Owners of small and middle-sized gardens want a lawn that stays short without a weekly walk behind a mower. DIY stores want to sell them a robotic lawn mower that stays inside a pegged boundary wire, turns away from obstacles, charges itself and goes out again. It leaves fine clippings on the lawn, and stays at home when it rains.

Buyers choose by price, so this is a cheap product and cost matters throughout. The owner keeps it on a shelf in winter, carries it by its body and sets it up without tools. Mowing days are chosen at the machine or by phone, and the state is shown on it. Cutting height is set by hand. A large stop control must be easy to hit. Blades and battery are replaced at home with simple tools.

It lives outdoors all season, in sun, wet grass and the spray of a garden hose. The boundary wire carries a pulsed signal. The charging station gives 21 V and 1.5 A through two contacts, and its arms will be placed to suit the mower.

| Target or limit | Value |
|---|---|
| Volume | 30,000 a year |
| Lawn | up to 400 m², all of it cut twice a week |
| Cutting width | at least 160 mm |
| Cutting height | 30 to 60 mm, in steps of 15 mm or less |
| Slope | 15 degrees |
| Battery system | 18 V |
| Mowing time per charge | 1.1 h, at 40 W average |
| Length, width, height | at most 650, 450, 250 mm |
| Mass | at most 9 kg |
| Protection | IP45 |
| Force on the stop control | 150 N without damage |
| Torque on the height control | 4 N m without damage |
| Blade stop | within 2 s after stop, lift or tilt |
| Safety standard | IEC 60335-2-107 |

---

**What the lawn and the limits demand**

1. **Load cases.** I size for the full 9 kg, or 88 N. On 15 degrees the slope takes 88 × sin 15° = 23 N, and I allow a tenth of the weight, 9 N, for rolling in grass. The drive must push 32 N. For shocks I take three times the static load. With about two thirds of the weight on the driven wheels, that is 90 N on one of them. The whole nose on one front wheel gives 90 N too.

2. **Area.** A 180 mm cut at 0.38 m/s sweeps 0.068 m²/s, or about 270 m² in 1.1 h. Fifteen runs a week sweep 4,000 m², ten times the lawn, or five times for each of the two cuts. That leaves room for random overlap and turning. Random paths still miss about e⁻⁵ = 0.7% in each cut, so tests must show whether the wire alone is enough.

**Where the wheels and blades go**

3. **Two driven wheels behind, two casters in front, the cutter between.** Driving the wheels at different speeds steers the mower. A single front caster would save parts. At the centre of mass, about 103 mm ahead of the axle, it would cut the support on each side from 146 to 111 mm, and it would stand where the wire's coils belong. The wheels are 200 mm across, the casters 66 mm.

4. **Three small swinging blades.** A rigid steel bar, 180 × 40 × 2 mm, weighs 113 g and stores about 14 J at 2,850 rpm. One 2.5 g blade carries 0.6 J and folds back from a stone. The blades are 0.6 mm stainless steel 420, hardened and ground on both long edges, on shoulder screws in a filled nylon disc. Their tips stay about 100 mm inside the side hems. The price is an uncut strip along walls, at least 198 − 90 = 108 mm wide. The brief wants all of the lawn cut, so walls need a paved edge at least that wide, level with the lawn, or the buyer must accept trimming by hand.

5. **Direct blade drive.** The motor gives 0.2 N m at 298 rad/s, or 60 W. A belt would have to travel with the cutting height. An aluminium hub joins the disc to the motor's shaft.

**Setting the height without letting water in**

6. **Raise the cutter, not the mower.** Raising the chassis on its wheels would add 30 mm to a 224 mm body: 254 mm, over the limit. Instead the blade motor sits in a keyed cup that slides in a guide. Two helical ramps lift it 30 mm in 126 degrees of knob, with marks at 30, 40, 50 and 60 mm.

7. **Knob beside the cutter.** A knob on the cutter's axis would need no gears, but the stop button belongs there, in the middle of the console. A 1:1 pair of 48-tooth gears puts the knob 96 mm further back. The cup is filled PBT, which hardly swells in damp. Gear and drum are nylon and acetal, which run well together.

8. **Holding the height.** The cup's weight and its spring press down with about 21 N at the top. At 13.6 mm of lift per radian they turn the drum back with 0.29 N m at most. The detent ball, pressed with 13 N into a 4 mm hole at 33 mm radius, holds 13 × tan 42° × 0.033 = 0.39 N m. At the end stops, 4 N m gives 121 N on the detent's boss and 14 MPa at its root.

**Wheel drives that survive kerbs**

9. **Motor and gear.** Each wheel needs 32 × 0.1 / 2 = 1.6 N m. A brushless 15 W gearmotor, 73:1, gives 2.35 N m at 36 rpm. The two units lie end to end with 16 mm between them.

10. **A separate wheel shaft.** On the gearbox's own shaft the wheel's centre would hang 68 mm out, and 90 N would bend it with 6.1 N m. A 12 mm stainless shaft in two 6001 bearings, 14 mm apart, takes that load instead: 90 × 47 / 14 = 302 N on the outer bearing. A slot and tang pass on torque only.

**One shell for bumps, lifting and carrying**

11. **Floating shell over a sealed chassis.** A rigid body would need a separate bumper and a separate lift switch. This shell moves 5 mm fore and aft, 3 mm sideways and 5 mm up on four posts, which slide upward in the chassis and bend in a rubber mount. Full travel takes about 4 × 0.8 × 5 = 16 N, well below the 47 N of the drives; uphill, where 15 N are left, the moving mower's 0.65 J easily cover the 0.04 J of travel. Sensors read its two magnets through the closed cover. Each ball socket should let go at about 80 N, against 22 N when the mower is carried level; a tilted or jerked carry is to be tested.

12. **Few holes in the chassis.** The stop button also works through the cover, with two magnets and two sensors. The rim seal is a 3.5 mm sponge cord in a 2.3 mm groove, squeezed by a third. The cover's screws stand outside it. O-rings seal knob, dial and drives; a silicone bellows closes the gap round the cup.

**Energy, signals and leads**

13. **Battery.** Five 18650 cells give 18 V × 3.0 Ah = 54 Wh. The 1.1 h at 40 W take 44 Wh. Cells of 2.5 Ah would cost less and charge sooner, but their 45 Wh would just suffice when new and fully charged, and the diode in the charge line takes a little of the dock's 21 V, while ageing costs more. The 54 Wh are enough until the two together have cost 18%. Such cells commonly lose 20% in 300 to 500 cycles, about a season at fifteen runs a week, so larger ones are to be costed before release. The pack comes out through a hatch below.

14. **Boards.** The main board lies above the gearmotors, the wire's coils across the nose, and a third board under the console carries the display, the key switches, the dial's 12-position encoder and the radio. Two pins on the rear deck sense rain.

15. **Leads.** The blade motor's lead has a slack coil for the 30 mm lift. The battery's lead follows the pack down a channel. The shell's charge and rain leads meet the chassis at one sealed M12 plug.

**How the pieces are made, at 30,000 a year**

- Housings, wheels, gears and flanges: injection moulded, mostly with walls of 2 to 3 mm and draft. Shell, cover and knobs are ASA for the sun; tub and wheels are glass-filled polypropylene.
- Tyres: TPE, moulded over the wheels.
- Bellows, keypad and buffers: pressed in rubber.
- Blade hub: die-cast, then reamed and tapped.
- Wheel shafts: turned, milled and ground. Drive discs: sintered.
- Blades, motor plates and contacts: stamped. Caster stems, axles and blade screws: cold-headed.
- Film, gaskets and pads: die cut.
- Bought: motors, bearings, seals, cells, rubber mounts, connectors and screws.

**Assembly**

1. Fit connector, buffers, casters and complete wheel drives to the tub.
2. Fit detent, bellows, guide, gear and drum, then the motor cup, its spring and the hood.
3. Fit boards, battery and hatch; plug in the leads.
4. Lay the rim seal, screw down the finished cover and fit the knob.
5. Fit wheels, shield, the disc with its blades, and posts.
6. Press on the finished shell and screw in its plug from below.

**Service**

- Blades: one screw each, from below.
- Battery: four screws and a plug.
- Shell: unscrew its plug first, then pull it off.

**Check against the brief**

| Target | Verdict |
|---|---|
| 30,000 a year | met by the chosen processes; even at two minutes a shot, the shell's mould needs 1,000 h |
| 400 m² twice a week | missed along walls, by the uncut strip; elsewhere to be tested; each cut sweeps five times the area |
| Cutting width | met, 180 mm |
| Cutting height | met, 30 to 60 mm in steps of 10 mm |
| Slope | torque met, 2.35 against 1.6 N m; grip to be tested, as the tyres need a friction of about 0.55, and more when backing uphill; if they slip, they need deeper lugs |
| 18 V | met |
| 1.1 h at 40 W | to be tested; 54 Wh against 44 Wh leaves 18% for the charging diode's drop and an ageing pack |
| Size | met, 579 × 396 × 224 mm |
| Mass | estimated at 7.5 kg; to be weighed |
| IP45 | to be tested |
| Stop control, 150 N | to be tested; the carrier lands on the cover after 5 mm |
| Height control, 4 N m | 14 MPa at the stop's boss; the whole chain is to be tested |
| Blade stop in 2 s | to be tested after stop, tilt or a lift by the shell, where about 0.05 N m of braking is enough; missed after a level lift by the chassis or wheels |
| IEC 60335-2-107 | to be tested |
| Low cost | not costed; parts, tools and assembly must be before release |
| Wire, obstacles, docking, rain, phone | magnets, contacts, rain pins and boards are in the model; the boards' coils, sensors and radio, and the software, are still to be added and tested |

These weak spots remain, and I accept only the last:

- Lifting by the chassis or the wheels leaves the shell in place, so only the tilt sensor can notice it. Before the mower goes on sale, both casters must drop a little when they leave the ground, and a sensor at each must stop the blades. This must first pass its tests, also for false stops on rough lawns and for a lift at the rear alone, which keeps the casters down and leaves only the tilt sensor to notice it. Still to be worked out are how far the casters drop, how their stems slide in the bearings, and how the sensors read them from inside the tub.
- At the spindle, only a labyrinth and the motor's own sealed bearing keep water out. This stays open until the IP45 test; if water passes, a shaft seal must be added.
- The battery case is welded, so the pack is replaced whole.

The model that follows doesn't yet have the lift sensing at the casters.

design.py (build123d, millimetres) builds the pieces and their assembly, and ends with product, the parts list, where each made piece names the folder of its shop programs. Its other words: bodies: what moves as one, the first standing still; joins: how the copies of a body hold; joints: a tree, each at 0 in the pose drawn; holds_by: the pair that keeps a setting, or hand, or load; stops: copies that meet at the end of a range; loops: pins that close a linkage; couples: gears, screws, belts and cables; followers: pushed along until they touch; rolls: how it runs on the floor; springs: their two ends; cables: drawn only; order: each copy with the way it comes from, and how far; show: about six seconds of the product at work; along: threaded on before the wire is fixed; flexes: a piece that bends as the hinge; yearly: how many are made in a year; spec: the ratings, loads, sizes and flows of such a product; drives: what moves each axis; tools: tool points with their payload; unit: two parts of one bought reducer or screw. Part 1 of 4:

FILE: design.py
"""Robotic lawn mower: a sealed chassis on two drive wheels and two casters, a three-blade cutter on a cam lift, and a floating shell.

x runs to the rear, the drive axle lies at x = 0, the left flank is -y. The body mouldings are drawn in these coordinates, all other pieces about their own axes.
"""
import functools
import math

from build123d import *


WALL, DRAFT = 3, 1
SCREW_L, SCREW_M, SCREW_S = 4.2, 3.5, 2.9  # thread-forming screws
PILOT = {SCREW_L: 3.4, SCREW_M: 2.85, SCREW_S: 2.35}  # at the mouth
CLEAR = {SCREW_L: 4.6, SCREW_M: 3.9, SCREW_S: 3.2}

# ---- Shell: guide lines (x, y, z) of the right half at 24 stations from nose to tail
SEAM = [(-342, 0, 192), (-341, 26, 192), (-338, 50, 192), (-332, 70, 192), (-324, 83, 193), (-313, 92, 194), (-297, 99, 195), (-273, 104, 197), (-237, 109, 202), (-191, 112, 206), (-152, 113, 207), (-120, 114, 208),
        (-95, 115, 208), (-68, 116, 208), (-38, 117, 208), (-5, 118, 208), (28, 119, 208), (56, 119, 207), (76, 118, 206), (89, 114, 204), (98, 103, 204), (104, 84, 207), (113, 45, 212), (116, 0, 213)]
NOSE = [(-380, 0, 161), (-380, 29, 161), (-377, 55, 161), (-369, 75, 164), (-354, 87, 171), (-333, 96, 181), (-306, 102, 191), (-277, 106, 198), (-238, 110, 204), (-191, 113, 209), (-152, 114, 210), (-120, 115, 211),
        (-95, 116, 211), (-68, 117, 211), (-38, 118, 211), (-5, 119, 211), (28, 120, 211), (56, 120, 210), (77, 120, 208), (91, 116, 206), (101, 105, 204), (107, 86, 206), (116, 46, 210), (119, 0, 211)]
VALLEY = [(-386, 0, 137), (-386, 31, 137), (-385, 59, 137), (-378, 80, 141), (-363, 91, 154), (-341, 99, 174), (-312, 104, 189), (-280, 108, 199), (-239, 112, 207), (-191, 114, 212), (-152, 115, 213), (-120, 116, 214),
          (-95, 117, 214), (-68, 118, 214), (-38, 119, 214), (-5, 120, 214), (28, 121, 214), (56, 121, 213), (78, 122, 211), (93, 119, 208), (104, 108, 204), (111, 88, 204), (119, 47, 207), (122, 0, 208)]
RIDGE_IN = [(-392, 0, 138), (-392, 32, 138), (-390, 63, 138), (-383, 85, 142), (-367, 96, 157), (-345, 103, 180), (-315, 108, 199), (-283, 112, 209), (-241, 116, 216), (-192, 118, 220), (-153, 119, 221), (-120, 119, 222),
            (-95, 120, 222), (-68, 121, 223), (-38, 122, 224), (-5, 123, 224), (28, 124, 224), (57, 125, 223), (80, 125, 221), (96, 123, 211), (108, 112, 203), (115, 91, 201), (122, 48, 203), (125, 0, 204)]
RIDGE_OUT = [(-402, 0, 138), (-402, 34, 138), (-399, 67, 138), (-390, 94, 139), (-373, 111, 147), (-348, 117, 176), (-317, 121, 199), (-284, 125, 209), (-241, 129, 216), (-191, 132, 220), (-153, 133, 221), (-120, 134, 222),
             (-95, 135, 222), (-68, 136, 223), (-38, 137, 224), (-5, 137, 224), (29, 138, 223), (59, 139, 221), (83, 141, 216), (101, 137, 202), (113, 121, 194), (120, 97, 193), (127, 51, 195), (130, 0, 196)]
SCOOP = [(-405, 0, 131), (-405, 35, 131), (-402, 68, 132), (-394, 96, 134), (-377, 116, 142), (-349, 129, 148), (-317, 142, 153), (-285, 149, 156), (-242, 153, 158), (-191, 155, 160), (-152, 156, 163), (-120, 156, 171),
         (-95, 156, 188), (-68, 157, 207), (-38, 158, 217), (-4, 160, 219), (32, 161, 214), (63, 161, 202), (85, 162, 188), (101, 158, 180), (112, 140, 180), (121, 108, 180), (130, 56, 181), (132, 0, 182)]
RIM_TOP = [(-406, 0, 128), (-406, 35, 128), (-404, 69, 129), (-396, 98, 131), (-380, 120, 139), (-350, 147, 144), (-317, 170, 145), (-285, 178, 145), (-241, 181, 146), (-191, 183, 149), (-150, 185, 151), (-118, 187, 152),
           (-96, 187, 170), (-69, 187, 201), (-37, 187, 214), (-2, 187, 218), (35, 187, 212), (68, 188, 195), (88, 189, 176), (102, 186, 168), (112, 162, 168), (122, 120, 169), (131, 61, 170), (134, 0, 170)]
RIM = [(-407, 0, 125), (-407, 35, 125), (-405, 70, 126), (-397, 99, 127), (-382, 122, 128), (-351, 149, 129), (-318, 172, 131), (-285, 180, 133), (-240, 183, 135), (-189, 185, 138), (-147, 187, 141), (-113, 189, 142),
       (-88, 189, 164), (-63, 189, 194), (-34, 189, 204), (-2, 189, 208), (34, 189, 202), (65, 190, 184), (87, 191, 160), (103, 188, 159), (113, 164, 159), (123, 122, 159), (132, 62, 159), (135, 0, 159)]
SHELL_BLENDS = (22, 3, 3.5, 4, 40, 3.5)  # at the lines from NOSE to RIM_TOP
LEDGE_DROP, LEDGE_WIDTH, SEAM_GAP = 3, 7, 0.4  # the rebate that carries the top panel
BADGE_X, BADGE_SIZE, BADGE_DEPTH = -365, (25, 76), 0.7

# ---- Top panel
WINDOW = [(-284, 0, 213), (-284, 14, 213), (-283, 28, 213), (-281, 40, 213), (-275, 49, 213), (-266, 56, 213), (-254, 59, 214), (-239, 60, 214), (-217, 61, 215), (-185, 61, 216), (-152, 62, 217), (-120, 63, 217),
          (-95, 64, 217), (-68, 64, 216), (-42, 65, 216), (-20, 65, 216), (-2, 65, 216), (12, 65, 216), (24, 61, 216), (33, 53, 216), (39, 42, 216), (41, 29, 216), (42, 15, 216), (42, 0, 216)]
BROW = [(-293, 0, 215), (-293, 15, 215), (-292, 30, 215), (-289, 44, 215), (-281, 55, 215), (-270, 63, 216), (-256, 67, 217), (-240, 68, 218), (-217, 69, 219), (-185, 69, 220), (-152, 70, 220), (-120, 71, 221),
        (-95, 72, 221), (-68, 72, 220), (-42, 73, 220), (-20, 73, 220), (-2, 73, 220), (14, 73, 220), (28, 69, 220), (39, 59, 220), (47, 46, 220), (50, 31, 220), (51, 16, 220), (51, 0, 220)]
CROWN = [(-320, 0, 206), (-319, 21, 206), (-316, 41, 206), (-311, 58, 206), (-303, 72, 207), (-291, 81, 208), (-276, 87, 210), (-256, 90, 213), (-227, 92, 216), (-188, 93, 218), (-152, 94, 219), (-120, 95, 220),
         (-95, 96, 220), (-68, 96, 220), (-40, 97, 220), (-12, 97, 220), (15, 98, 220), (40, 97, 220), (60, 94, 219), (74, 87, 218), (83, 76, 218), (89, 59, 218), (94, 31, 218), (96, 0, 218)]
COLLAR_FOOT = 206
RAIN_X, RAIN_SIZE, RAIN_FLOOR, RAIN_PITCH, RAIN_PIN_D = 96, (13, 26), 212, 12, 3
RAIN_DRAIN_AT, RAIN_DRAIN_D = (RAIN_X + 3.5, 0), 4
SHELL_MAGNETS, SHELL_MAGNET = [(-311, 0, 186), (80, 0, 165)], (15, 5)  # one beyond each pair of posts, read through the cover for bump and lift
HARNESS_CLIPS, CLIP_Z = [(-210, 124), (-120, 126), (20, 131)], 196  # under the right ridge

# ---- Skirt and rear guard. Rows: station of the rim; how far the shoulder, the step's top and its foot stand out from the rim, each with its height; how far the hem does
SKIRT_ROWS = [(0, 2, 119, 6, 109, 11, 96, 16), (3, 2, 120, 6, 109, 11, 96, 16), (5, 2, 122, 6, 108, 11, 95, 15), (6.5, 3, 125, 7, 105, 12, 91, 15), (8.2, 3, 129, 7, 103, 13, 88, 15),
              (8.6, 3.5, 130, 6, 90, 12.5, 75, 15), (8.9, 3.5, 131, 4.5, 84, 5, 70, 7), (11, 3.5, 136, 4.5, 84, 5, 70, 6), (15, 4, 136, 5, 84, 5.5, 70, 6.5)]
SKIRT_HEM = [(-440, 49), (-205, 47), (-131, 44), (-110, 31), (-50, 28)]
SKIRT_TOP = [(-53, 87), (-64, 99), (-105, 124), (-106, 146.6), (-440, 124.5)]
GUARD_ROWS = [(16, 0, 156, 0.5, 147, 1, 122, 2), (30, 0, 156, 0.5, 147, 1, 122, 2)]
GUARD_SWEEP = (0, 0, 2, 8, 17, 23)  # how far each of the guard's lines lies behind the rim
GUARD_HEM = [(107, 99), (170, 96)]
GUARD_TOP = [(170, 165), (95, 165), (94, 155), (105, 126)]
LUG_T, LUG_W = 3, 11
GATE_LAND, SHELL_GATE, SKIRT_GATE, GUARD_GATE = (12, 2.8), (-407.05, 125), (-421.3, 49), (158, 96.6)  # flats at which the gates are trimmed: size, then x and z of each
SKIRT_LUGS = [(1.4, 31, 10), (5.5, 22, 0), (8.4, 20, 0), (10.2, 20, 0)]  # station, the screw's distance from the rim, height of its pedestal
GUARD_LUGS = [(20.5, 15, 8), (22.2, 15, 14)]
PANEL_LUGS = [(u, 15, 0) for u in (2.5, 9.5, 16, 21.6)]  # on the seam

# ---- Charging contacts on the right flank
HOLDER_X, HOLDER_L, HOLDER_FOOT, HOLDER_EAR = -280, 46, 136, 31
HOLDER_STEPS = [(142, 155, 173), (142, 167, 159)]  # inner y, outer y, top
CONTACT_L, CONTACT_W, CONTACT_T, CONTACT_LEG, CONTACT_R, BOW_W, BOW_H = 35, 6.3, 0.8, 12, 1.2, 9, 6  # each leg is a tab 6.3 x 0.8 to IEC 61210
HOLDER_WALL, LATCH_W, LATCH_BARB, LATCH_PLAY, TAB_CHAMFER = 2, 2.4, 0.5, 0.1, 1
LATCH_WINDOW = (LATCH_W + 0.4, HOLDER_WALL + 0.4)  # in each leg, level with the holder's wall
CONTACTS = [(HOLDER_X, outer - 6.5, top) for _, outer, top in HOLDER_STEPS]

# ---- Chassis
TUB_PLAN, TUB_R, TUB_DRAFT = [(-345, 83), (-250, 95), (-88, 95), (-58, 114), (104, 114)], 25, 1.5
JOINT_Z, FLANGE_T, FLANGE_W = 138, 4.3, 7
FRONT_FLOOR, REAR_FLOOR, STEP_X = 102, 65, -40  # undersides
FLOOR_Z = FRONT_FLOOR + WALL
RIB_H, REAR_RIB_H, FRONT_RIBS, LONG_RIBS, REAR_RIBS = 10, 7, (-298, -270, -242, -214), (-60, -20, 20, 60), (-14, 12)
CORD_D, GROOVE_AT, GROOVE_W, GROOVE_DEPTH = 3.5, 2.1, 3.8, 2.3
EARS = [(-356, 45, -1, 0), (-278, 102, 0, 1), (-205, 106, 0, 1), (-122, 106, 0, 1), (-45, 125, 0, 1), (45, 125, 0, 1), (115, 60, 1, 0)]  # x, y, outward
SHOULDER_Z, COVER_DRAFT = 162, 4
BULKHEAD_X, BULKHEAD_Z, BULKHEAD_HOLE = -165, 120, 16.3  # an M12 socket in the right wall
VENT_AT = (77, 24)  # over the buzzer, which is heard through it

# ---- Console
DECK_Z, DECK_X, DECK_W, DECK_R = 204, (-290, 56), 152, 28
KNOB_X, KNOB_D, KNOB_TOP, GRIP_TOP, GRIP_SIZE, DISH_D = -46, 58, 200.5, 212, (54, 15), 74
GRIP_BORDER, GRIP_RECESS, INLAY_T, POINTER_AT, POINTER_W = 2.6, 0.4, 0.5, 21, 2.2
KNOB_POINTS, KNOB_STEP, HEIGHTS, MARK_R = 243, 42, (30, 40, 50, 60), 48
KNOB_TURN, LIFT = KNOB_STEP * (len(HEIGHTS) - 1), HEIGHTS[-1] - HEIGHTS[0]
STOP_X, STOP_PLAN, STOP_R, STOP_TOP = -131, [(-24, 40), (-3, 40), (24, 27)], 10, 217
WELL_Z, WELL_GAP, STOP_TRAVEL, STOP_POST_D, STOP_POST_TOP = 191, 1.3, 5, 6.5, 201
STOP_POSTS, STOP_MAGNETS, STOP_MAGNET, STOP_SPRING_L, STOP_WALL = [(x, y) for x in (-13, 13) for y in (-21, 21)], [(0, -15.5), (0, 15.5)], (8, 3), 17, 2.2
CATCH_Z, CATCH_SIZE, CATCH_BARB, DRAIN_X, DRAIN_W = 201, (12, 2.6), 0.5, STOP_X - 9.5, 6
DIAL_AT, DIAL_D, DIAL_FOOT, DIAL_H, DIAL_FLUTES, DIAL_TICKS = (-193, 25), 35, 205, 9, 48, 12
FILM_X, FILM_W, FILM_R, FILM_T, FILM_LOBE = (-257, -170), 76, 10, 0.5, 44
PANE = [(-246, -28), (-181, -28), (-181, 5), (-219, 5), (-219, 29), (-246, 29)]
KEYS, KEY_SIZE, KEYS_AT = [(x, y) for x in (-7.5, 7.5) for y in (-7.5, 7.5)], 12, (-198, -11.5)
MAT_SIZE, MAT_T, MAT_BEAD, KEY_OPENING, KEY_GAP = 35, 0.6, 1.25, 30, 0.2
DISPLAY_AT, DISPLAY_SIZE, DISPLAY_TOP, DISPLAY_ROW, LENS_T = (-231, 0.5), (19, 50), 201.5, 7.6, 1.5

# ---- Drive wheels
WHEEL_D, WHEEL_FACE, WHEEL_W = 200, 183, 34
AXLE_Z = WHEEL_D / 2
TREAD_R, TREAD_T, DISC_R, POCKET_R, POCKET_DEPTH, SPOKES, SPOKE_W, POCKET_CORNER = 93, 5, 81, 77, 5.5, 8, 3.4, 4
LUGS, LUG_PHASE, LUG_ROOT, LUG_TIP, LUG_SHOULDER = 24, 11.5, 9, 4, 4
CAP_R, CAP_FLAT_R, CAP_H, CAP_T = 51, 39, 6, 2.2
HOOK_Z, HOOK_W, HOOK_BARB, NUT_SEAT, HUB_END, DOG_R = -16, 8, 0.6, -14, -30, 15.3

# ---- Wheel drives, measured from the socket's face
SOCKET_FACE, SPIGOT_D, SPIGOT_L, FLANGE_SIZE, FLANGE_PITCH, FLANGE_PLATE = 134, 52.4, 34, 66, 52, 3.5
BEARINGS_AT, SEAL_AT, SEAL_D, SEAL_W, PLATE_T, PLATE_SCREW_R, PLATE_PEG_D = (-19, -5), 5.5, 30, 7, 2, 22, 3
GEAR_D, GEAR_L, MOTOR_L, MOTOR_PCD, MOTOR_BOSS, MOTOR_SHAFT, GEAR_RATIO = 36, 40, 50, 28, 18, 8, 72.92
COLLAR_D, COLLAR_L, SHAFT_D, SHAFT_AF, SLOT_W, SLOT_L = 18, 14, 12, 10, 5, 10
DRIVE_DISC_D, DRIVE_DISC_T, WHEEL_BEARING = 40, 5, (28, 8)  # bearing 6001
SHAFT_START = SOCKET_FACE + BEARINGS_AT[0] - COLLAR_L  # the shaft's lengths run from here
CIRCLIP_GROOVE = (11.5, SOCKET_FACE + BEARINGS_AT[1] + WHEEL_BEARING[1] - SHAFT_START, 1.1)  # for DIN 471 12 x 1: diameter, place, width
SHAFT_FLATS, SHAFT_SHOULDER = WHEEL_FACE + HUB_END - DRIVE_DISC_T - SHAFT_START, WHEEL_FACE + NUT_SEAT - 0.2 - SHAFT_START
SHAFT_L, THREAD_D, RELIEF_D, RELIEF_W = SHAFT_SHOULDER + 13, 8, 6.4, 2

CASTER_AT, CASTER_D, CASTER_W, CASTER_EDGE, TRAIL, SWIVEL = (-310, 107), 66, 48, 13, 20, -118
FORK_TOP, FORK_GAP, FORK_LEG, TOWER_FOOT, STEM_D, AXLE_D = 74, CASTER_W + 2, 4, 88, 8, 6

# ---- Cutter and its lift, at the highest cut
MODULE, TEETH, GEAR_Z, GEAR_W = 2, 48, 121, 8
CUTTER_X = KNOB_X - MODULE * TEETH
CUT_D, BLADE_SIZE, BLADE_T, BLADE_HOLE_AT, BLADE_HOLE, BLADE_BEVEL = 180, (35, 18), 0.6, 9, 6.4, 20
BLADE_Z, PIVOT_R = HEIGHTS[-1], CUT_D / 2 - BLADE_SIZE[0] + BLADE_HOLE_AT
DISC_D, DISC_PAD, HUB_Z, HUB_D, HUB_T, HUB_H, HUB_SCREW_R, HUB_SET_Z = 150, 61.5, 68.5, 36, 5, 12, 12.5, 8.5
CUP_Z, CUP_TOP, CUP_D, CUP_LUG_R, CUP_SCREW_R, BLADE_MOTOR = 82, 165, 62.5, 4, 25, (42, 55)
SPINDLE_D, SHAFT_FLAT, HUB_PILOT_L = 10, 3, 2
OPENING_D, GUIDE_FOOT, GUIDE_SEAT, GUIDE_TOP, GUIDE_BORE, GUIDE_SCREW_R = 102, 88, 109, 166, 62.4, 60
GUIDE_SCREWS, MOTOR_SEAL = range(36, 360, 72), (35, 1.5)
BELLOWS_T, BELLOWS_BEAD, BELLOWS_SET = 0.8, 2, 1.5
LIFT_SPRING_D, LIFT_WIRE, SPRING_CAP_T, HOOD_WALL, OUTLET_R, OUTLET_SIZE = 22, 1.3, 2, 2.5, 17.4, (7, 9, 7.5)
RAMP_R, RAMP_SPAN, HOOD_TOP, LEAD_ANGLE, SHIELD_D = (35.3, 38.1), (-133, 14), 176, 25, 196
DETENT_R, DETENT_ANGLE, DETENT_BALL, DETENT_HOLE, DETENT_BOSS, END_PEG_D = 33, 110, 6, 4, 11, 7
WEB_Z, HOOD_FOOT = GEAR_Z + 2.5, GEAR_Z + GEAR_W + 0.8
THRUST_RING, GEAR_END_PLAY, TIMING_R, TIMING_D = (13.2, 15.6), 0.4, 40.6, 2
BALL_Z = WEB_Z - math.sqrt(DETENT_BALL ** 2 - DETENT_HOLE ** 2) / 2
PIVOT_SEAT, KNOB_BOSS_FOOT, KNOB_JOURNAL, KNOB_KEY_D, KNOB_KEY_AF, KNOB_KEY_TOP, KNOB_SCREW_Z = 117, 184, 16, 15.4, 9, 206.5, 208.5
KNOB_FLOOR, KNOB_SEAL_SEAT, KNOB_GLAND = KNOB_TOP - 4.2, KNOB_BOSS_FOOT + 5.6, 3.1
DISH_SUMP, DISH_OUTLET = KNOB_FLOOR - 2, KNOB_TOP - 2  # floor and top of the mouth of the dish's drain, behind the knob's rim

# ---- Shell posts
POSTS = [(x, side * y) for x, y in ((-255, 122), (68, 132)) for side in (-1, 1)]
POST_D, POST_COLLAR, POST_GUIDE_L, SHELL_LIFT, BALL_D, POST_BALL_Z, SOCKET_D = 10, 16, 20, 5, 12, 184, 17
SOCKET_MOUTH, SOCKET_SEAT, SOCKET_TOP = -4.8, 9.2, 11.7  # the socket's heights run from the ball's centre
MOUNT_Z, MOUNT_D, MOUNT_H, MOUNT_PLATE, MOUNT_STUD = 148.5, 15, 15, 1.5, (4, 10)  # rubber buffer mount 15 x 15, M4
INSERT_D, INSERT_L = 5, 6  # heat-set, M4

# ---- Bump stops: a rubber buffer on a horn at each end of the tub, and round it a yoke of the skirt or the rear guard
SHELL_BUMP, SHELL_SWAY = 5, 3  # free travel fore and aft, and to the side; a collision at full speed squeezes the buffer 3 more
HORNS, HORN_D, HORN_RIB = [(-362, -1), (123, 1)], 10.5, 3  # x, outward
BUFFER_D, BUFFER_L, BUFFER_TOP = 24, 20, JOINT_Z - FLANGE_T
YOKE_T, YOKE_LAP, YOKE_FOOT = 2.4, 3, 112

# ---- Battery
PACK_X, PACK_Z, CELL_PITCH, CELL_D, CELL_L, BAY_SIZE, BAY_TOP = 58, 80, 19.8, 18.4, 65, (68.4, 78), 122
CHANNEL_W, CHANNEL_DEPTH = 8, 13.5  # in the bay's left wall, for the lead's bend as the pack is drawn out
CASE_SIZE, CASE_WALL, CASE_FOOT, CASE_DRAFT = (66.4, 75.6), 1.6, 68.8, 0.55
CELLS = [((k - 2) * CELL_PITCH / 2, k % 2 * CELL_PITCH * math.sin(math.radians(60))) for k in range(5)]
CRADLE_Y, CRADLE_L, STRIP_T, STRIP_W, TAB_L = 19.5, 12, 0.2, 8, 15
HATCH_SIZE, HATCH_SCREWS, GASKET_T, GASKET_SET = (86, 118), [(PACK_X + x, y) for x in (-26, 26) for y in (-51, 51)], 3, 2
HATCH_RIBS, HATCH_RIB_SIZE = (-38, -14, 14, 38), (110, 2.2, 9)  # a pair beside each screw; length, thickness, height

# ---- Boards: centre, size and screws
BOARD_T = 1.6
MAIN_AT, MAIN_SIZE, MAIN_SCREWS = (31, 0, 134), (126, 144), [(-57, -64), (-57, 64), (57, -64), (57, 64), (5, 0)]
FRONT_AT, FRONT_SIZE, FRONT_SCREWS = (-320, 0, 116), (26, 140), [(0, -44), (0, 44)]
CONSOLE_AT, CONSOLE_SIZE, CONSOLE_SCREWS = (-201, 0, 184), (168, 100), [(-56, -42), (-56, 42), (32, -42), (32, 43), (-10, -42), (79, -45), (79, 45)]
PROTECTION_AT, PROTECTION_SIZE, TAP_Y, PACK_SOCKET = (PACK_X, 0, 110), (50, 62), 27, (5, -26.5)
THERMISTOR_AT, THERMISTOR_LEGS = (CELLS[3][0], 6), [(0, -1.27), (0, 1.27)]
BATTERY_LEAD_X = PACK_X + PACK_SOCKET[0]
# Sockets: board, place on it, the way that the mouth faces, kind
SOCKETS = {"left motor": (MAIN_AT, (2, -67), 270, "Motor"), "right motor": (MAIN_AT, (2, 67), 90, "Motor"), "blade motor": (MAIN_AT, (-58, 42), 180, "Motor"),
           "battery": (MAIN_AT, (30, -67), 270, "Battery"), "charge": (MAIN_AT, (-34, 67), 90, "Charge"), "console": (MAIN_AT, (-58, -38), 180, "Console"),
           "loop": (MAIN_AT, (-34, -67), 270, "Loop"), "rain": (MAIN_AT, (35, 67), 90, "Rain"),
           "loop board": (FRONT_AT, (8, -20), 0, "Loop"), "console board": (CONSOLE_AT, (-34, -45), 270, "Console"), "pack": (PROTECTION_AT, PACK_SOCKET, 270, "Battery")}
SOCKET_SIZES = {"Motor": (15.6, 7.4), "Battery": (9.6, 7.4), "Charge": (6.6, 7.4), "Console": (27.9, 4.8), "Loop": (11.9, 4.8), "Rain": (5.9, 4.8)}  # width and height of Micro-Fit 3.0 and JST PH headers
SOCKET_L, PLUG_L = 10, 6
SOCKET_PEGS, PEG_AT, PEG_D = {"Motor": (-2.36, 2.36), "Battery": (0,), "Charge": (0,)}, 0.4, 3  # Micro-Fit 3.0
ENCODER_H, ENCODER_PINS, ENCODER_LUGS = 6.5, [(-2.5, -7.5), (0, -7.5), (2.5, -7.5), (-2.5, 7.5), (2.5, 7.5)], [(-5.6, 0), (5.6, 0)]  # 11 mm size
DIAL_SHAFT, DIAL_FLAT = 6, 1.5


# ======================================================================== features
def slope(angle):
    return math.tan(math.radians(angle))


def polar(r, angle, x=0, y=0):
    return (x + r * math.cos(math.radians(angle)), y + r * math.sin(math.radians(angle)))


def both(spots):
    return [(x, side * y) for x, y in spots for side in (-1, 1)]


def placed(origin, spots):
    return [(origin[0] + x, origin[1] + y) for x, y in spots]


def turned(points, at=(0, 0)):
    """A solid of revolution about an upright axis, from its (r, z) section."""
    return Pos(*at) * Solid.revolve(Face(Wire.make_polygon([(r, 0, z) for r, z in points])), 360, Axis.Z)


def post(at, d, root, tip, draft=DRAFT):
    """A round boss or core pin: d across at its root, narrowing toward its tip."""
    return turned([(0, root), (d / 2, root), (d / 2 - abs(tip - root) * slope(draft), tip), (0, tip)], at)


def hole(at, d, mouth, floor, lead=0.4):
    """A plain hole with a lead-in at its mouth."""
    return turned([(0, mouth), (d / 2 + lead, mouth), (d / 2, mouth + math.copysign(lead, floor - mouth)), (d / 2, floor), (0, floor)], at)


def pilot(at, screw, mouth, floor):
    """The cored hole for a thread-forming screw."""
    r = PILOT[screw] / 2
    return turned([(0, mouth), (r + 0.4, mouth), (r, mouth + math.copysign(0.4, floor - mouth)), (r - abs(floor - mouth) * slope(0.55), floor), (0, floor)], at)


def outline(points, r=0):
    face = Face(Wire.make_polygon(points))
    face = face if face.normal_at().Z > 0 else Face(Wire.make_polygon(points[::-1]))
    return face.fillet_2d(r, face.vertices()) if r else face


def oblong(at, length, width, r=0):
    return outline(placed(at, [(-length / 2, -width / 2), (length / 2, -width / 2), (length / 2, width / 2), (-length / 2, width / 2)]), r)


def symmetric(half, r):
    return outline([(x, -y) for x, y in half] + half[::-1], r)


def grown(face, by):
    return Face(face.outer_wire().offset_2d(by, Kind.INTERSECTION)) if by else face


def drafted(face, root, tip, grow=0, draft=DRAFT):
    """The outline, grown by grow, extruded from root to tip with draft."""
    start = Pos(0, 0, root) * grown(face, grow)
    if not draft:
        return Solid.extrude(start, (0, 0, tip - root))
    upright = Solid.extrude_taper(start, (0, 0, abs(tip - root)), draft)
    return upright if tip > root else upright.mirror(Plane.XY.offset(root))


def bar(a, b, width, r=0):
    """The outline of a bar from a to b."""
    way = Vector(*b) - Vector(*a)
    return Pos((Vector(*a) + Vector(*b)) / 2) * Rot(0, 0, math.degrees(math.atan2(way.Y, way.X))) * oblong((0, 0), way.length, width, r)


def rib(a, b, t, root, tip):
    return drafted(bar(a, b, t), root, tip, draft=0.5)


def tongue(root, centre, width):
    """The outline of a lug from root to a round end about centre."""
    way = (Vector(*centre) - Vector(*root)).normalized() * (width / 2)
    side, a, b = Vector(-way.Y, way.X), Vector(*root), Vector(*centre)
    return Face(Wire([Edge.make_line(a - side, b - side), Edge.make_three_point_arc(b - side, b + way, b + side), Edge.make_line(b + side, a + side), Edge.make_line(a + side, a - side)]))


def across(points, reach=250, r=0):
    """A side outline (x, z), extruded through the whole width."""
    return Solid.extrude(Plane.XZ.offset(reach) * outline(points, r), (0, 2 * reach, 0))


def gusset(inner, outer, foot, top):
    """A rib along x that falls from top to its foot."""
    return drafted(bar((inner, 0), (outer, 0), 2.3), foot, top) & across([(inner, foot), (outer, foot), (outer, foot + 1.5), (inner, top)], 5)


def gear_outline(phase):
    """Involute teeth, 20 degrees, with the backlash of moulded wheels."""
    pitch = MODULE * TEETH / 2
    base, involute = pitch * math.cos(math.radians(20)), lambda a: math.tan(a) - a
    half = lambda r: math.degrees((math.pi * MODULE / 2 - 0.15) / (2 * pitch) + involute(math.radians(20)) - involute(math.acos(base / r)))
    radii, edges = (pitch - 1.25 * MODULE, pitch, pitch + MODULE), []
    flank = lambda k, side: [polar(r, phase + 360 * k / TEETH + side * half(r)) for r in radii[::-side]]
    for k in range(TEETH):
        up, down = flank(k, -1), flank(k, 1)
        edges += [Edge.make_three_point_arc(*up), Edge.make_line(up[-1], down[0]), Edge.make_three_point_arc(*down), Edge.make_line(down[-1], flank(k + 1, -1)[0])]
    return Face(Wire(edges))


# ======================================================================== sculpted skins
def on_line(half, u):
    """The point at station u of a faired guide line; the left half mirrors the right."""
    ring = half + [(x, -y, z) for x, y, z in half[-2:0:-1]]
    k, t = math.floor(u), u % 1
    weights = ((1 - t) ** 3, 3 * t ** 3 - 6 * t * t + 4, -3 * t ** 3 + 3 * t * t + 3 * t + 1, t ** 3)
    return Vector(*(sum(w * ring[(k + i - 1) % len(ring)][axis] for i, w in enumerate(weights)) / 6 for axis in range(3)))


def beside(half, u, out=0, up=0, z=None):
    """A point that stands out from a guide line in plan, raised by up or set at height z."""
    p, way = on_line(half, u), on_line(half, u + 0.01) - on_line(half, u - 0.01)
    p += Vector(-way.Y, way.X, 0).normalized() * out
    return Vector(p.X, p.Y, p.Z + up if z is None else z)


def halves(first, last):
    """Half stations from first to last, with one more at each end to set the direction."""
    return [k / 2 for k in range(2 * first - 1, 2 * last + 2)]


ALL_ROUND, GUARD_RUN, PATCH_ENDS = halves(-19, 27), halves(17, 29), (-15, -11, -7, -3, 3, 7, 11, 15, 20, 26)
SKIRT_RUN = sorted({*halves(-14, 14), *(side * u for side in (1, -1) for u in (7.75, 8.2, 8.35, 8.6, 8.7, 8.8, 8.9, 9.1, 9.25))})


def loop(half, out=0, up=0, z=None):
    return [beside(half, u, out, up, z) for u in ALL_ROUND]


def behind(loops, depth):
    """The loops of the face that lies depth behind the one through these loops."""
    out = []
    for i, line in enumerate(loops):
        out.append([])
        for k, p in enumerate(line):
            along = line[min(k + 1, len(line) - 1)] - line[max(k - 1, 0)]
            spans = [loops[j + 1][k] - loops[j][k] for j in (i - 1, i) if 0 <= j < len(loops) - 1]
            a, b = (along.cross(s).normalized() for s in (spans[0], spans[-1]))
            out[-1].append(p - (a + b) * (depth / (1 + a.dot(b))))
    return out


def blended(loops, blends):
    """Bands between the loops: straight ones, and at each inner loop a blend that begins so far before it."""
    blends, bands, last = (0, *blends, 0), [], loops[0]
    for i in range(1, len(loops) - 1):
        if not blends[i]:
            bands.append([last, last := loops[i]])
            continue
        rows = []
        for before, p, after in zip(*loops[i - 1:i + 2]):
            room = [0.9 * (q - p).length * blends[i] ** 0.5 / (blends[i] ** 0.5 + blends[j] ** 0.5) for q, j in ((before, i - 1), (after, i + 1))]
            reach = sum(r ** -4 for r in (blends[i], *room)) ** -0.25
            a, b = (p + (q - p).normalized() * reach for q in (before, after))
            rows.append((a, (a + b + p * 2) / 4, b))
        a, middle, b = map(list, zip(*rows))
        bands += [[last, a], [a, middle, b]]
        last = b
    return bands + [[last, loops[-1]]]


def curves(points, run):
    """One spline for each patch of a loop; a line closes a loop that doesn't go all round."""
    ends = [1, *(k for k, u in enumerate(run[2:-2], 2) if u in PATCH_ENDS), len(run) - 2]
    way = lambda k: (points[k + 1] - points[k - 1]) / (run[k + 1] - run[k - 1])
    edges = [Edge.make_spline(points[a:b + 1], [way(k) * (run[b] - run[a]) for k in (a, b)], parameters=[(u - run[a]) / (run[b] - run[a]) for u in run[a:b + 1]], scale=False) for a, b in zip(ends, ends[1:])]
    return edges if run is ALL_ROUND else edges + [Edge.make_line(points[-2], points[1])]


def patches(bands, run=ALL_ROUND):
    return [face for band in bands for face in Shell.make_loft([Wire(curves(line, run)) for line in band], len(band) == 2).faces()]


def capped(bands, run=ALL_ROUND):
    """The solid inside the bands, between a level first and last loop."""
    return Solid(Shell(patches(bands, run) + [Face(Wire(curves(line, run))) for line in (bands[0][0], bands[-1][-1])]))


def walled(front, back):
    """The wall between two faces that run all round."""
    return Solid(Shell(patches(front + back + [[front[0][0], back[0][0]], [front[-1][-1], back[-1][-1]]])))


def beneath(bands, floor):
    """All that lies between a face and the floor: bosses are trimmed to it."""
    inner, outer = ([Vector(p.X, p.Y, floor) for p in line] for line in (bands[0][0], bands[-1][-1]))
    return walled(bands, [[inner, outer]])


@functools.cache
def shell_face(depth):
    """Bands of the shell from its ledge to its rim, depth behind the outside."""
    outer = [loop(line) for line in (SEAM, NOSE, VALLEY, RIDGE_IN, RIDGE_OUT, SCOOP, RIM_TOP, RIM)]
    ledge = [loop(SEAM, depth / 20 - LEDGE_WIDTH, -LEDGE_DROP - depth), loop(SEAM, depth - 0.2, -LEDGE_DROP - depth)]
    if not depth:
        return blended(ledge + outer, (0, 0, *SHELL_BLENDS))
    lines = behind(outer, depth)
    for k, (seam, valley) in enumerate(zip(outer[0], outer[2])):
        share = min(max(((seam - valley).length - 15) / 25, 0), 1)
        lines[1][k] = lines[1][k] * share + (ledge[1][k] + lines[2][k]) * ((1 - share) / 2)
    return blended(ledge + lines[1:], (0, *SHELL_BLENDS))


@functools.cache
def panel_face(depth):
    """Bands of the top panel from the collar of its window to the seam, depth behind the outside."""
    lines = behind([loop(WINDOW, -0.3, z=COLLAR_FOOT), loop(WINDOW), loop(BROW), loop(CROWN), loop(SEAM, -SEAM_GAP - 0.1)], depth)
    lines[0] = loop(WINDOW, 0.9 * depth - 0.3, z=COLLAR_FOOT)
    lines[-1] = loop(SEAM, -SEAM_GAP - 0.1 - depth * 1.05, -depth / 2)
    return blended(lines + [loop(SEAM, -SEAM_GAP - depth, -LEDGE_DROP)], (1.5, 2, 20, 0))


def eased(rows, u):
    a, b = next((a, b) for a, b in zip(rows, rows[1:]) if u <= b[0])
    t = (u - a[0]) / (b[0] - a[0])
    return [p + (q - p) * t * t * (3 - 2 * t) for p, q in zip(a[1:], b[1:])]


def apron(rows, run, depth, top, hem, sweep=(0,) * 6):
    """What the skirt or the rear guard encloses, depth behind its outside; its lip stands inside the shell's rim."""
    lip, columns = -WALL - 1, []
    for u in run:
        shoulder, high, step, step_z, foot, foot_z, out = eased(rows, abs(u))
        spots = ((lip - 0.6, top + depth), (lip, high + 2 - depth), (shoulder, high - 0.8 * depth), (step, step_z - depth / 6), (foot, foot_z - depth / 6), (out, hem - depth))
        columns.append([beside(RIM, u, o - depth, z=z) + Vector(dx, 0, 0) for (o, z), dx in zip(spots, sweep)])
    bands = blended([list(line) for line in zip(*columns)], (0, 2, 3, 3))
    return capped(bands, run)


def skirt_body(depth):
    return apron(SKIRT_ROWS, SKIRT_RUN, depth, 150, 22)


def guard_body(depth):
    return apron(GUARD_ROWS, GUARD_RUN, depth, 169, 92, GUARD_SWEEP)


def lug_spots(line, lugs, root, height):
    """For each lug on either side: where it is rooted, where its screw stands, and the height of its seat."""
    spots = [(beside(line, side * u, -root), beside(line, side * u, -reach), rise) for u, reach, rise in lugs for side in (-1, 1)]
    return [((foot.X, foot.Y, z := round(height(screw), 1)), (screw.X, screw.Y), z + rise) for foot, screw, rise in spots]


(LIP_X1, LIP_Z1), (LIP_X0, LIP_Z0) = SKIRT_TOP[-2:]
SKIRT_SCREWS = lug_spots(RIM, SKIRT_LUGS, 5.8, lambda p: LIP_Z0 + (LIP_Z1 - LIP_Z0) * (p.X - LIP_X0) / (LIP_X1 - LIP_X0) - 0.2)
GUARD_SCREWS = lug_spots(RIM, GUARD_LUGS, 5.8, lambda p: GUARD_TOP[0][1] + 0.6)
PANEL_SCREWS = lug_spots(SEAM, PANEL_LUGS, 5, lambda p: p.Z - LEDGE_DROP - 0.6)
HOLDER_Y = (HOLDER_STEPS[1][0] + HOLDER_STEPS[1][1]) / 2
HOLDER_SCREWS = [(HOLDER_X + side * HOLDER_EAR, HOLDER_Y - 6) for side in (-1, 1)]


def holder_plan(step):
    inner, outer, _ = HOLDER_STEPS[step]
    return oblong((HOLDER_X, (inner + outer) / 2), HOLDER_L + 2 * step, outer - inner + 2 * step, 5 + step)


# ======================================================================== floating shell
def screw_lugs(spots, screw=SCREW_M):
    lugs = []
    for (x, y, top), at, seat in spots:
        lug = drafted(tongue((x, y), at, LUG_W), top, top - LUG_T)
        if seat > top:
            lug = lug + post(at, LUG_W - 0.1, top - 1, seat) - post(at, 7.6, top - LUG_T, seat - LUG_T)
        lugs.append(lug - post(at, CLEAR[screw], seat, seat - LUG_T, 0))
    return lugs


def gate_land(x, z):
    return drafted(oblong((x - math.copysign(0.8, x), 0), 1.6, GATE_LAND[0]), z, z + GATE_LAND[1], draft=0)


def make_shell():
    skin = walled(shell_face(0), shell_face(WALL))
    seats = [(at, z) for _, at, z in SKIRT_SCREWS + GUARD_SCREWS] + [(at, HOLDER_FOOT + WALL) for at in HOLDER_SCREWS] + [(at, POST_BALL_Z + SOCKET_TOP) for at in POSTS]
    seats += [(at, CLIP_Z) for at in HARNESS_CLIPS]
    bosses = [post(at, 7.5, z, 230, -0.5) - pilot(at, SCREW_M, z, 230) for at, z in seats]
    badge = drafted(oblong((BADGE_X, 0), *BADGE_SIZE, 1), 150, 200, draft=0) - Pos(0, 0, -BADGE_DEPTH) * skin
    with BuildPart() as shell:
        add(skin)
        add(Compound(bosses) & beneath(shell_face(WALL / 2), 110))
        add([*screw_lugs(PANEL_SCREWS, SCREW_S), gate_land(*SHELL_GATE)])
        add([badge.solids().sort_by(Axis.Z)[-1], drafted(holder_plan(1), HOLDER_FOOT, 200, 0.3, 0)], mode=Mode.SUBTRACT)
    return shell.part


def make_top_panel():
    rain = oblong((RAIN_X, 0), *RAIN_SIZE, 6)
    bosses = [post(at, 6.5, z, 230, -0.5) - pilot(at, SCREW_S, z, z + 7) for _, at, z in PANEL_SCREWS]
    (d, high), drain_hole = SHELL_MAGNET, post(RAIN_DRAIN_AT, RAIN_DRAIN_D, RAIN_FLOOR, RAIN_FLOOR - WALL, 0)
    bosses += [post((x, y), d + 3.4, z, 230, -0.5) - hole((x, y), d + 0.05, z, z + high) - post((x, y), d - 1, z, 230, 0.5) for x, y, z in SHELL_MAGNETS]
    bosses += [drafted(rain, RAIN_FLOOR - WALL, 230, 2.2, -DRAFT)]
    with BuildPart() as panel:
        add(walled(panel_face(0), panel_face(WALL)))
        add(Part().fuse(*bosses) & beneath(panel_face(WALL / 2), 150))
        add(drafted(rain, RAIN_FLOOR, 230, draft=-3), mode=Mode.SUBTRACT)
        add([post((RAIN_X, side * RAIN_PITCH / 2), RAIN_PIN_D - 0.1, RAIN_FLOOR, RAIN_FLOOR - WALL, 0) for side in (-1, 1)] + [drain_hole], mode=Mode.SUBTRACT)
    return panel.part


def yoke(horn, root):
    """Ribs that stand round a buffer on three sides and run out to the wall"""
    (x, out), half = horn, YOKE_T / 2 - max(root - BUFFER_TOP, 0) * slope(0.5)
    face, side, wall = x + out * (BUFFER_D / 2 + SHELL_BUMP + half), BUFFER_D / 2 + SHELL_SWAY + half, x + out * 60
    runs = [((x - out * YOKE_LAP, y), (wall, y)) for y in (-side, side)] + [((face, -side), (face, side)), ((face, 0), (wall, 0))]
    return Part().fuse(*(rib(a, b, YOKE_T, root, YOKE_FOOT) for a, b in runs))


def make_skirt():
    side_view = across(SKIRT_HEM + SKIRT_TOP, r=6)
    with BuildPart() as skirt:
        add(skirt_body(0))
        add(side_view, mode=Mode.INTERSECT)
        add(skirt_body(WALL), mode=Mode.SUBTRACT)
        add([*screw_lugs(SKIRT_SCREWS), gate_land(*SKIRT_GATE), yoke(HORNS[0], BUFFER_TOP) & side_view & skirt_body(WALL / 2)])
    return skirt.part


def make_rear_guard():
    with BuildPart() as guard:
        add(guard_body(0))
        add(across(GUARD_HEM + GUARD_TOP, r=2), mode=Mode.INTERSECT)
        add(guard_body(WALL), mode=Mode.SUBTRACT)
        add([*screw_lugs(GUARD_SCREWS), gate_land(*GUARD_GATE), yoke(HORNS[1], GUARD_TOP[0][1]) & guard_body(WALL / 2)])
    return guard.part


def make_buffer():
    """Goes over a horn's post and rib, which lies toward -x; z = 0 is its top"""
    with BuildPart() as buffer:
        add(post((0, 0), BUFFER_D, 0, -BUFFER_L, 0.5))
        add([post((0, 0), HORN_D + 0.1, 0, -BUFFER_L), rib((0, 0), (-BUFFER_D, 0), HORN_RIB + 0.4, 0, -BUFFER_L)], mode=Mode.SUBTRACT)
    return buffer.part


def contact_slot():
    """For a contact's leg, with a ramped nose on its inner side and room for the leg to spring over it; z = 0 is the holder's step"""
    leg = CONTACT_L / 2 - CONTACT_T
    root, tip = leg - LATCH_PLAY, leg + LATCH_BARB
    slot = drafted(bar((root, 0), (tip + CONTACT_T + 2 * LATCH_PLAY, 0), CONTACT_W + 2 * LATCH_PLAY), 0, -HOLDER_WALL, draft=0)
    return slot - across([(root, 0), (tip, 0.6 - HOLDER_WALL), (tip, -HOLDER_WALL), (root, -HOLDER_WALL)], LATCH_W / 2)


def make_contact_holder():
    wall, foot = HOLDER_WALL, HOLDER_FOOT
    with BuildPart() as holder:
        add([drafted(holder_plan(k), foot, top) for k, (_, _, top) in enumerate(HOLDER_STEPS)])
        add([drafted(tongue((HOLDER_X, at[1]), at, 10), foot, foot + WALL) for at in HOLDER_SCREWS])
        add([drafted(holder_plan(k), foot, top - wall, -wall) for k, (_, _, top) in enumerate(HOLDER_STEPS)], mode=Mode.SUBTRACT)
        add([post(at, CLEAR[SCREW_M], foot, foot + WALL, 0) for at in HOLDER_SCREWS], mode=Mode.SUBTRACT)
        add([Pos(*at) * Rot(0, 0, a) * contact_slot() for at in CONTACTS for a in (0, 180)], mode=Mode.SUBTRACT)
    return holder.part


def make_charging_contact():
    """A staple of strip: its back meets the dock, its legs spring apart until their windows catch on the holder's noses, a leg takes the lead's push-on terminal. z = 0 is the holder's step."""
    half, tab = CONTACT_L / 2, CONTACT_W / 2
    edge = [(BOW_W, 0), (tab, 0), (tab, TAB_CHAMFER - CONTACT_LEG), (tab - TAB_CHAMFER, -CONTACT_LEG), (BOW_W, -CONTACT_LEG)]
    with BuildPart() as contact:
        with BuildSketch(Plane.XZ):
            for inset, mode in ((0, Mode.ADD), (CONTACT_T, Mode.SUBTRACT)):
                add(outline([(inset - half, -40), (half - inset, -40), (half - inset, BOW_H - inset), (inset - half, BOW_H - inset)], CONTACT_R + CONTACT_T - inset), mode=mode)
        extrude(amount=BOW_W / 2, both=True)
        split(bisect_by=Plane.XY.offset(-CONTACT_LEG))
        with BuildSketch(Plane.YZ):
            add([outline([(side * y, z) for y, z in edge]) for side in (-1, 1)])
            with Locations((0, -HOLDER_WALL / 2)):
                RectangleRounded(*LATCH_WINDOW, CONTACT_T / 2)
        extrude(amount=CONTACT_L, both=True, mode=Mode.SUBTRACT)
    return contact.part


RAIN_PIN = [(0, -9), (1.2, -9), (RAIN_PIN_D / 2, -8.5), (RAIN_PIN_D / 2, 0), (2.8, 0), (2.8, 1.4), (2.2, 2), (0, 2)]


def make_rain_pin():
    with BuildPart() as pin:
        add(turned(RAIN_PIN))
    return pin.part


def coil(outer, wire, length):
    with BuildPart() as spring:
        with BuildSketch():
            Circle(outer / 2)
            Circle(outer / 2 - wire, mode=Mode.SUBTRACT)
        extrude(amount=length)
    return spring.part


FOOT_TOP, STUD_SEAT = MOUNT_Z - JOINT_Z, MOUNT_Z + MOUNT_H - POST_BALL_Z


def insert_seat(mouth, floor):
    """The seat of a heat-set insert, and the core that runs on behind it."""
    end = mouth + math.copysign(INSERT_L + 1, floor - mouth)
    return turned([(0, mouth), (INSERT_D / 2, mouth), (INSERT_D / 2, end), (INSERT_D / 2 - abs(floor - end) * slope(DRAFT), floor), (0, floor)])


def make_post_foot():
    """Carries the rubber mount, and slides up in the tub's outrigger when the shell is lifted. z = 0 is the outrigger's top."""
    end, r, collar = -POST_GUIDE_L - SHELL_LIFT, POST_D / 2, POST_COLLAR / 2
    with BuildPart() as foot:
        add(turned([(0, end), (r - 0.7, end), (r - 0.2, end + 0.5), (r, 0), (collar, 0), (collar - 0.1, WALL), (r + 1.2, WALL), (r + 0.4, WALL + 0.8), (r + 0.25, FOOT_TOP), (0, FOOT_TOP)]))
        add([pilot((0, 0), SCREW_L, end, end + 15.6), insert_seat(FOOT_TOP, end + 18)], mode=Mode.SUBTRACT)
    return foot.part


STUD_COLLAR = STUD_SEAT + 2.5


def make_ball_stud():
    """Screwed onto the rubber mount. z = 0 is the ball's centre."""
    with BuildPart() as stud:
        Sphere(BALL_D / 2)
        add(turned([(0, STUD_SEAT), (MOUNT_D / 2 - 0.1, STUD_SEAT), (MOUNT_D / 2, STUD_COLLAR), (6, STUD_COLLAR), (5.2, STUD_COLLAR + 0.8), (5, STUD_SEAT + INSERT_L + 2), (4.2, -8), (4.2, -3), (0, -3)]))
        add(insert_seat(STUD_SEAT, 3), mode=Mode.SUBTRACT)
    return stud.part

def make_post_socket():
    """Screwed to a boss of the shell. Its lip snaps over the ball and lets go at about 80 N: the mower can be carried by its shell, and the shell pulled off."""
    r = SOCKET_D / 2
    with BuildPart() as socket:
        add(turned([(0, SOCKET_TOP), (5.9, SOCKET_TOP), (6.1, 7), (r - 0.2, 2.5), (r, SOCKET_MOUTH), (0, SOCKET_MOUTH)]))
        Sphere(BALL_D / 2 + 0.05, mode=Mode.SUBTRACT)
        add([turned([(0, SOCKET_MOUTH), (6.6, SOCKET_MOUTH), (5.5, -3.4), (5.5, -2), (0, -2)]), post((0, 0), 7.2, 3, SOCKET_SEAT), post((0, 0), CLEAR[SCREW_M], SOCKET_SEAT, SOCKET_TOP, 0)], mode=Mode.SUBTRACT)
    return socket.part


# ======================================================================== chassis but for the deck
CHASSIS_SCREWS = both([ear[:2] for ear in EARS])
CASTERS = both([CASTER_AT])
DETENT_AT = polar(DETENT_R, DETENT_ANGLE, KNOB_X)
OUTWARD = [Rot(0, 0, a) * Rot(90, 0, 0) for a in (0, 180)]  # left and right: z points outward, y up
SIDES = [Pos(0, 0, AXLE_Z) * way for way in OUTWARD]
FLANGE_SCREWS = [(x * FLANGE_PITCH / 2, y * FLANGE_PITCH / 2) for x in (-1, 1) for y in (-1, 1)]


def tub_plan():
    return symmetric(TUB_PLAN, TUB_R)


def ear_roots(reach):
    return [(x - dx * reach, side * (y - dy * reach)) for x, y, dx, dy in EARS for side in (-1, 1)]


def hull(depth):
    """The tub's outside, or with depth its room."""
    step = STEP_X + depth
    return (drafted(tub_plan(), JOINT_Z, REAR_FLOOR + depth, -depth, TUB_DRAFT) - across([(-400, 0), (step + 2.5, 0), (step, FRONT_FLOOR + depth), (-400, FRONT_FLOOR + depth)])).solid()


def socket_bore():
    """The bore for the drive flange's spigot, with the O-ring's seat; z along the axle."""
    r, face, wall = SPIGOT_D / 2, SOCKET_FACE, TUB_PLAN[-1][1] - 2 * WALL
    return turned([(0, wall), (r - 0.1, wall), (r + 0.15, face - 2.6), (r + 1.6, face - 2.6), (r + 1.6, face - 0.5), (r + 2, face), (0, face)])


def channel_plan():
    """The battery's lead follows the pack down this channel, until its plug is in reach below the floor."""
    side = -BAY_SIZE[1] / 2
    return bar((BATTERY_LEAD_X, side + 6), (BATTERY_LEAD_X, side - CHANNEL_DEPTH), CHANNEL_W, 3)


def bay_notch():
    """The way out for the battery's lead, over the channel's top."""
    side = -BAY_SIZE[1] / 2
    return drafted(bar((BATTERY_LEAD_X, side + 6), (BATTERY_LEAD_X, side - CHANNEL_DEPTH - WALL), CHANNEL_W + 2 * WALL), BAY_TOP - 12, BAY_TOP + 5, draft=-3)


def bulkhead_hole():
    return SIDES[1] * post((-BULKHEAD_X, BULKHEAD_Z - AXLE_Z), BULKHEAD_HOLE, TUB_PLAN[1][1] - 2 * WALL, 200, 0)


def horn(x, out):
    """A post for a buffer, tied to the end wall by a plate and a rib."""
    wall, foot = (TUB_PLAN[0 if out < 0 else -1][0] - out * WALL, 0), BUFFER_TOP - BUFFER_L
    return [drafted(tongue(wall, (x, 0), HORN_D + 4), JOINT_Z, BUFFER_TOP), post((x, 0), HORN_D, BUFFER_TOP, foot), rib(wall, (x, 0), HORN_RIB, BUFFER_TOP + 1, foot + 0.5)]


def make_tub():
    top, low, rear = JOINT_Z, JOINT_Z - FLANGE_T, REAR_FLOOR + WALL
    wall_y, bay = TUB_PLAN[-1][1] - WALL, oblong((PACK_X, 0), *BAY_SIZE, 4)
    inward = lambda x, y: (x + 3, math.copysign(TUB_PLAN[0][1] - 8, y))
    with BuildPart() as tub:
        add([hull(0), drafted(tub_plan(), top, low, FLANGE_W, TUB_DRAFT)])
        # horns, screw ears, outriggers for the shell posts, caster towers
        add([shape for at in HORNS for shape in horn(*at)])
        add([drafted(tongue(root, at, 11), top, low) for root, at in zip(ear_roots(8), CHASSIS_SCREWS)] + [post(at, 9, low + 1, top - 16) for at in CHASSIS_SCREWS]
            + [rib(root, at, 2.5, low + 1, top - 15) for root, at in zip(ear_roots(13), CHASSIS_SCREWS)])
        add([shape for x, y in POSTS for shape in (drafted(tongue((x, y * 0.7), (x, y), 20), top, top - WALL), post((x, y), POST_D + 5.5, top - 1, top - POST_GUIDE_L), rib((x, y * 0.7), (x, y), 3, top - 1, top - POST_GUIDE_L + 1))])
        add([shape for x, y in CASTERS for shape in (drafted(tongue(inward(x, y), (x, y), 30), top, top - WALL), post((x, y), 28.2, top - 1, TOWER_FOOT, 0.5),
                                                     *(rib((inward(x, y)[0] + dx * 1.4, inward(x, y)[1] - math.copysign(4, y)), (x + dx, y), 3, top - 1, FRONT_FLOOR + 1) for dx in (-7, 7)))])
        # sockets for the wheel drives
        add([side * shape for side in SIDES for shape in (post((0, 0), SPIGOT_D + 7.5, wall_y - 1, SOCKET_FACE, 0.5), *(post(at, 9, wall_y - 1, SOCKET_FACE, 0.5) for at in FLANGE_SCREWS),
                                                          *(rib((at[0] * 0.7, at[1] * 0.7), at, 3, wall_y - 1, SOCKET_FACE - 0.5) for at in FLANGE_SCREWS))])
        add(hull(WALL), mode=Mode.SUBTRACT)
        # battery bay, board pillars, seats for the cutter guide, the height gear and its detent
        pillars, guide_screws = placed(MAIN_AT, MAIN_SCREWS), [polar(GUIDE_SCREW_R, a, CUTTER_X) for a in GUIDE_SCREWS]
        add([drafted(bay, rear - 1, BAY_TOP + WALL, WALL), drafted(channel_plan(), rear - 1, BAY_TOP, WALL), *(post(at, 9, rear - 1, rear + 13) for at in HATCH_SCREWS)])
        add([post(at, 11, rear - 1, MAIN_AT[2], 1.5) for at in pillars[:4]] + [post(pillars[4], 7.5, BAY_TOP + 1, MAIN_AT[2])]
            + [post(at, 7.5, FLOOR_Z - 1, FRONT_AT[2]) for at in placed(FRONT_AT, FRONT_SCREWS)]
            + [shape for at in guide_screws for shape in (post(at, 8.2, FLOOR_Z - 1, GUIDE_SEAT), post(at, 8.6, FLOOR_Z - 2, GUIDE_SEAT - 17))]
            + [turned([(0, FLOOR_Z - 1), (7, FLOOR_Z - 1), (6.8, PIVOT_SEAT), (4.9, PIVOT_SEAT), (4.75, PIVOT_SEAT + 14), (4.2, PIVOT_SEAT + 15), (0, PIVOT_SEAT + 15)], (KNOB_X, 0)),
               post(DETENT_AT, DETENT_BOSS + 0.3, FLOOR_Z - 1, WEB_Z - 1, 0.5)])
        ribs = [rib((x, -120), (x, 120), 2.2, FLOOR_Z - 1, FLOOR_Z + RIB_H) for x in FRONT_RIBS] + [rib((FRONT_RIBS[0], y), (FRONT_RIBS[-1], y), 2.2, FLOOR_Z - 1, FLOOR_Z + RIB_H - 0.5) for y in LONG_RIBS]
        ribs += [rib((x, -120), (x, 120), 2.2, rear - 1, rear + REAR_RIB_H) for x in REAR_RIBS] + [rib((STEP_X, y), (TUB_PLAN[-1][0], y), 2.2, rear - 1, rear + REAR_RIB_H - 0.5) for y in (-80, 80)]
        room = hull(WALL / 2)
        add([shape & room for shape in ribs])
        add(drafted(tub_plan(), top, top - GROOVE_DEPTH, GROOVE_AT + GROOVE_W / 2, 0) - drafted(tub_plan(), top, top - GROOVE_DEPTH, GROOVE_AT - GROOVE_W / 2, 0), mode=Mode.SUBTRACT)
        add([drafted(bay, REAR_FLOOR, BAY_TOP), drafted(channel_plan(), REAR_FLOOR, BAY_TOP - WALL), bay_notch(), bulkhead_hole(), post((CUTTER_X, 0), OPENING_D, FLOOR_Z, FRONT_FLOOR, 0), *(side * socket_bore() for side in SIDES)], mode=Mode.SUBTRACT)
        # caster bearing seats for 608, post guides, cores and pilot holes
        add([turned([(0, top), (11.5, top), (10.96, top - 0.5), (10.96, top - 7), (10.2, top - 7), (9.85, TOWER_FOOT + 7), (10.96, TOWER_FOOT + 7), (10.96, TOWER_FOOT + 0.5), (11.5, TOWER_FOOT), (0, TOWER_FOOT)], at) for at in CASTERS]
            + [turned([(0, top), (POST_D / 2 + 0.7, top), (POST_D / 2 + 0.2, top - 0.5), (POST_D / 2 + 0.02, top - POST_GUIDE_L), (0, top - POST_GUIDE_L)], at) for at in POSTS]
            + [post(at, 6.2, REAR_FLOOR, MAIN_AT[2] - 12, 1.5) for at in pillars[:4]] + [post((KNOB_X, 0), 5.5, FRONT_FLOOR, PIVOT_SEAT + 12), post(DETENT_AT, DETENT_BALL + 0.4, WEB_Z - 1, FLOOR_Z, 0.5)]
            + [shape for x, _ in HORNS for shape in (post((x, 0), 6, top, BUFFER_TOP - 1.5), pilot((x, 0), SCREW_L, BUFFER_TOP - BUFFER_L, BUFFER_TOP - BUFFER_L + 15.6))]
            + [pilot(at, SCREW_L, top, top - 14.2) for at in CHASSIS_SCREWS] + [pilot(at, SCREW_L, GUIDE_SEAT, GUIDE_SEAT - 14.6) for at in guide_screws]
            + [pilot(at, SCREW_L, REAR_FLOOR, rear + 10.5) for at in HATCH_SCREWS] + [side * pilot(at, SCREW_L, SOCKET_FACE, SOCKET_FACE - 20) for side in SIDES for at in FLANGE_SCREWS]
            + [pilot(at, SCREW_S, MAIN_AT[2], MAIN_AT[2] - 9.5) for at in pillars] + [pilot(at, SCREW_S, FRONT_AT[2], FRONT_AT[2] - 10.5) for at in placed(FRONT_AT, FRONT_SCREWS)], mode=Mode.SUBTRACT)
    return tub.part


def make_rim_seal():
    path = grown(tub_plan(), GROOVE_AT).outer_wire()
    with BuildPart() as seal:
        with BuildSketch(Plane(path @ 0, z_dir=path % 0)):
            Circle(CORD_D / 2)
        sweep(path=path)
    return seal.part


def stop_plan():
    return symmetric(STOP_PLAN, STOP_R)


def pane_plan():
    return outline(PANE, 4)


def lid(depth):
    """The cover's outside above its flange, or with depth its room."""
    deck = oblong((sum(DECK_X) / 2, 0), DECK_X[1] - DECK_X[0], DECK_W, DECK_R)
    shoulder = drafted(tub_plan(), JOINT_Z, SHOULDER_Z - depth, -2.4 - depth, COVER_DRAFT)
    tower = drafted(deck, DECK_Z - depth, JOINT_Z + 1, -depth, -COVER_DRAFT)
    return [body.fillet(r - depth, body.faces().sort_by(Axis.Z)[-1].edges()) for body, r in ((shoulder, 6), (tower, 4.5))]


def drain(x, start, floor):
    roof = DECK_Z - WALL - 0.6
    return OUTWARD[1] * drafted(oblong((-x, (floor + roof) / 2), DRAIN_W, roof - floor), start, DECK_W + 10, draft=-0.6)


def drains():
    """The tunnels through which rain leaves the stop button's well and the knob's dish, out of the deck's right side."""
    dish_wall = turned([(0, DISH_OUTLET), (KNOB_D / 2, DISH_OUTLET), (DISH_D / 2 + 2.5, DECK_Z - WALL), (0, DECK_Z - WALL)], (KNOB_X, 0))
    return [drain(DRAIN_X, STOP_PLAN[0][1] - 1, WELL_Z - 0.3), (drain(KNOB_X, KNOB_D / 2 - 1, DISH_SUMP) - dish_wall).solid()]
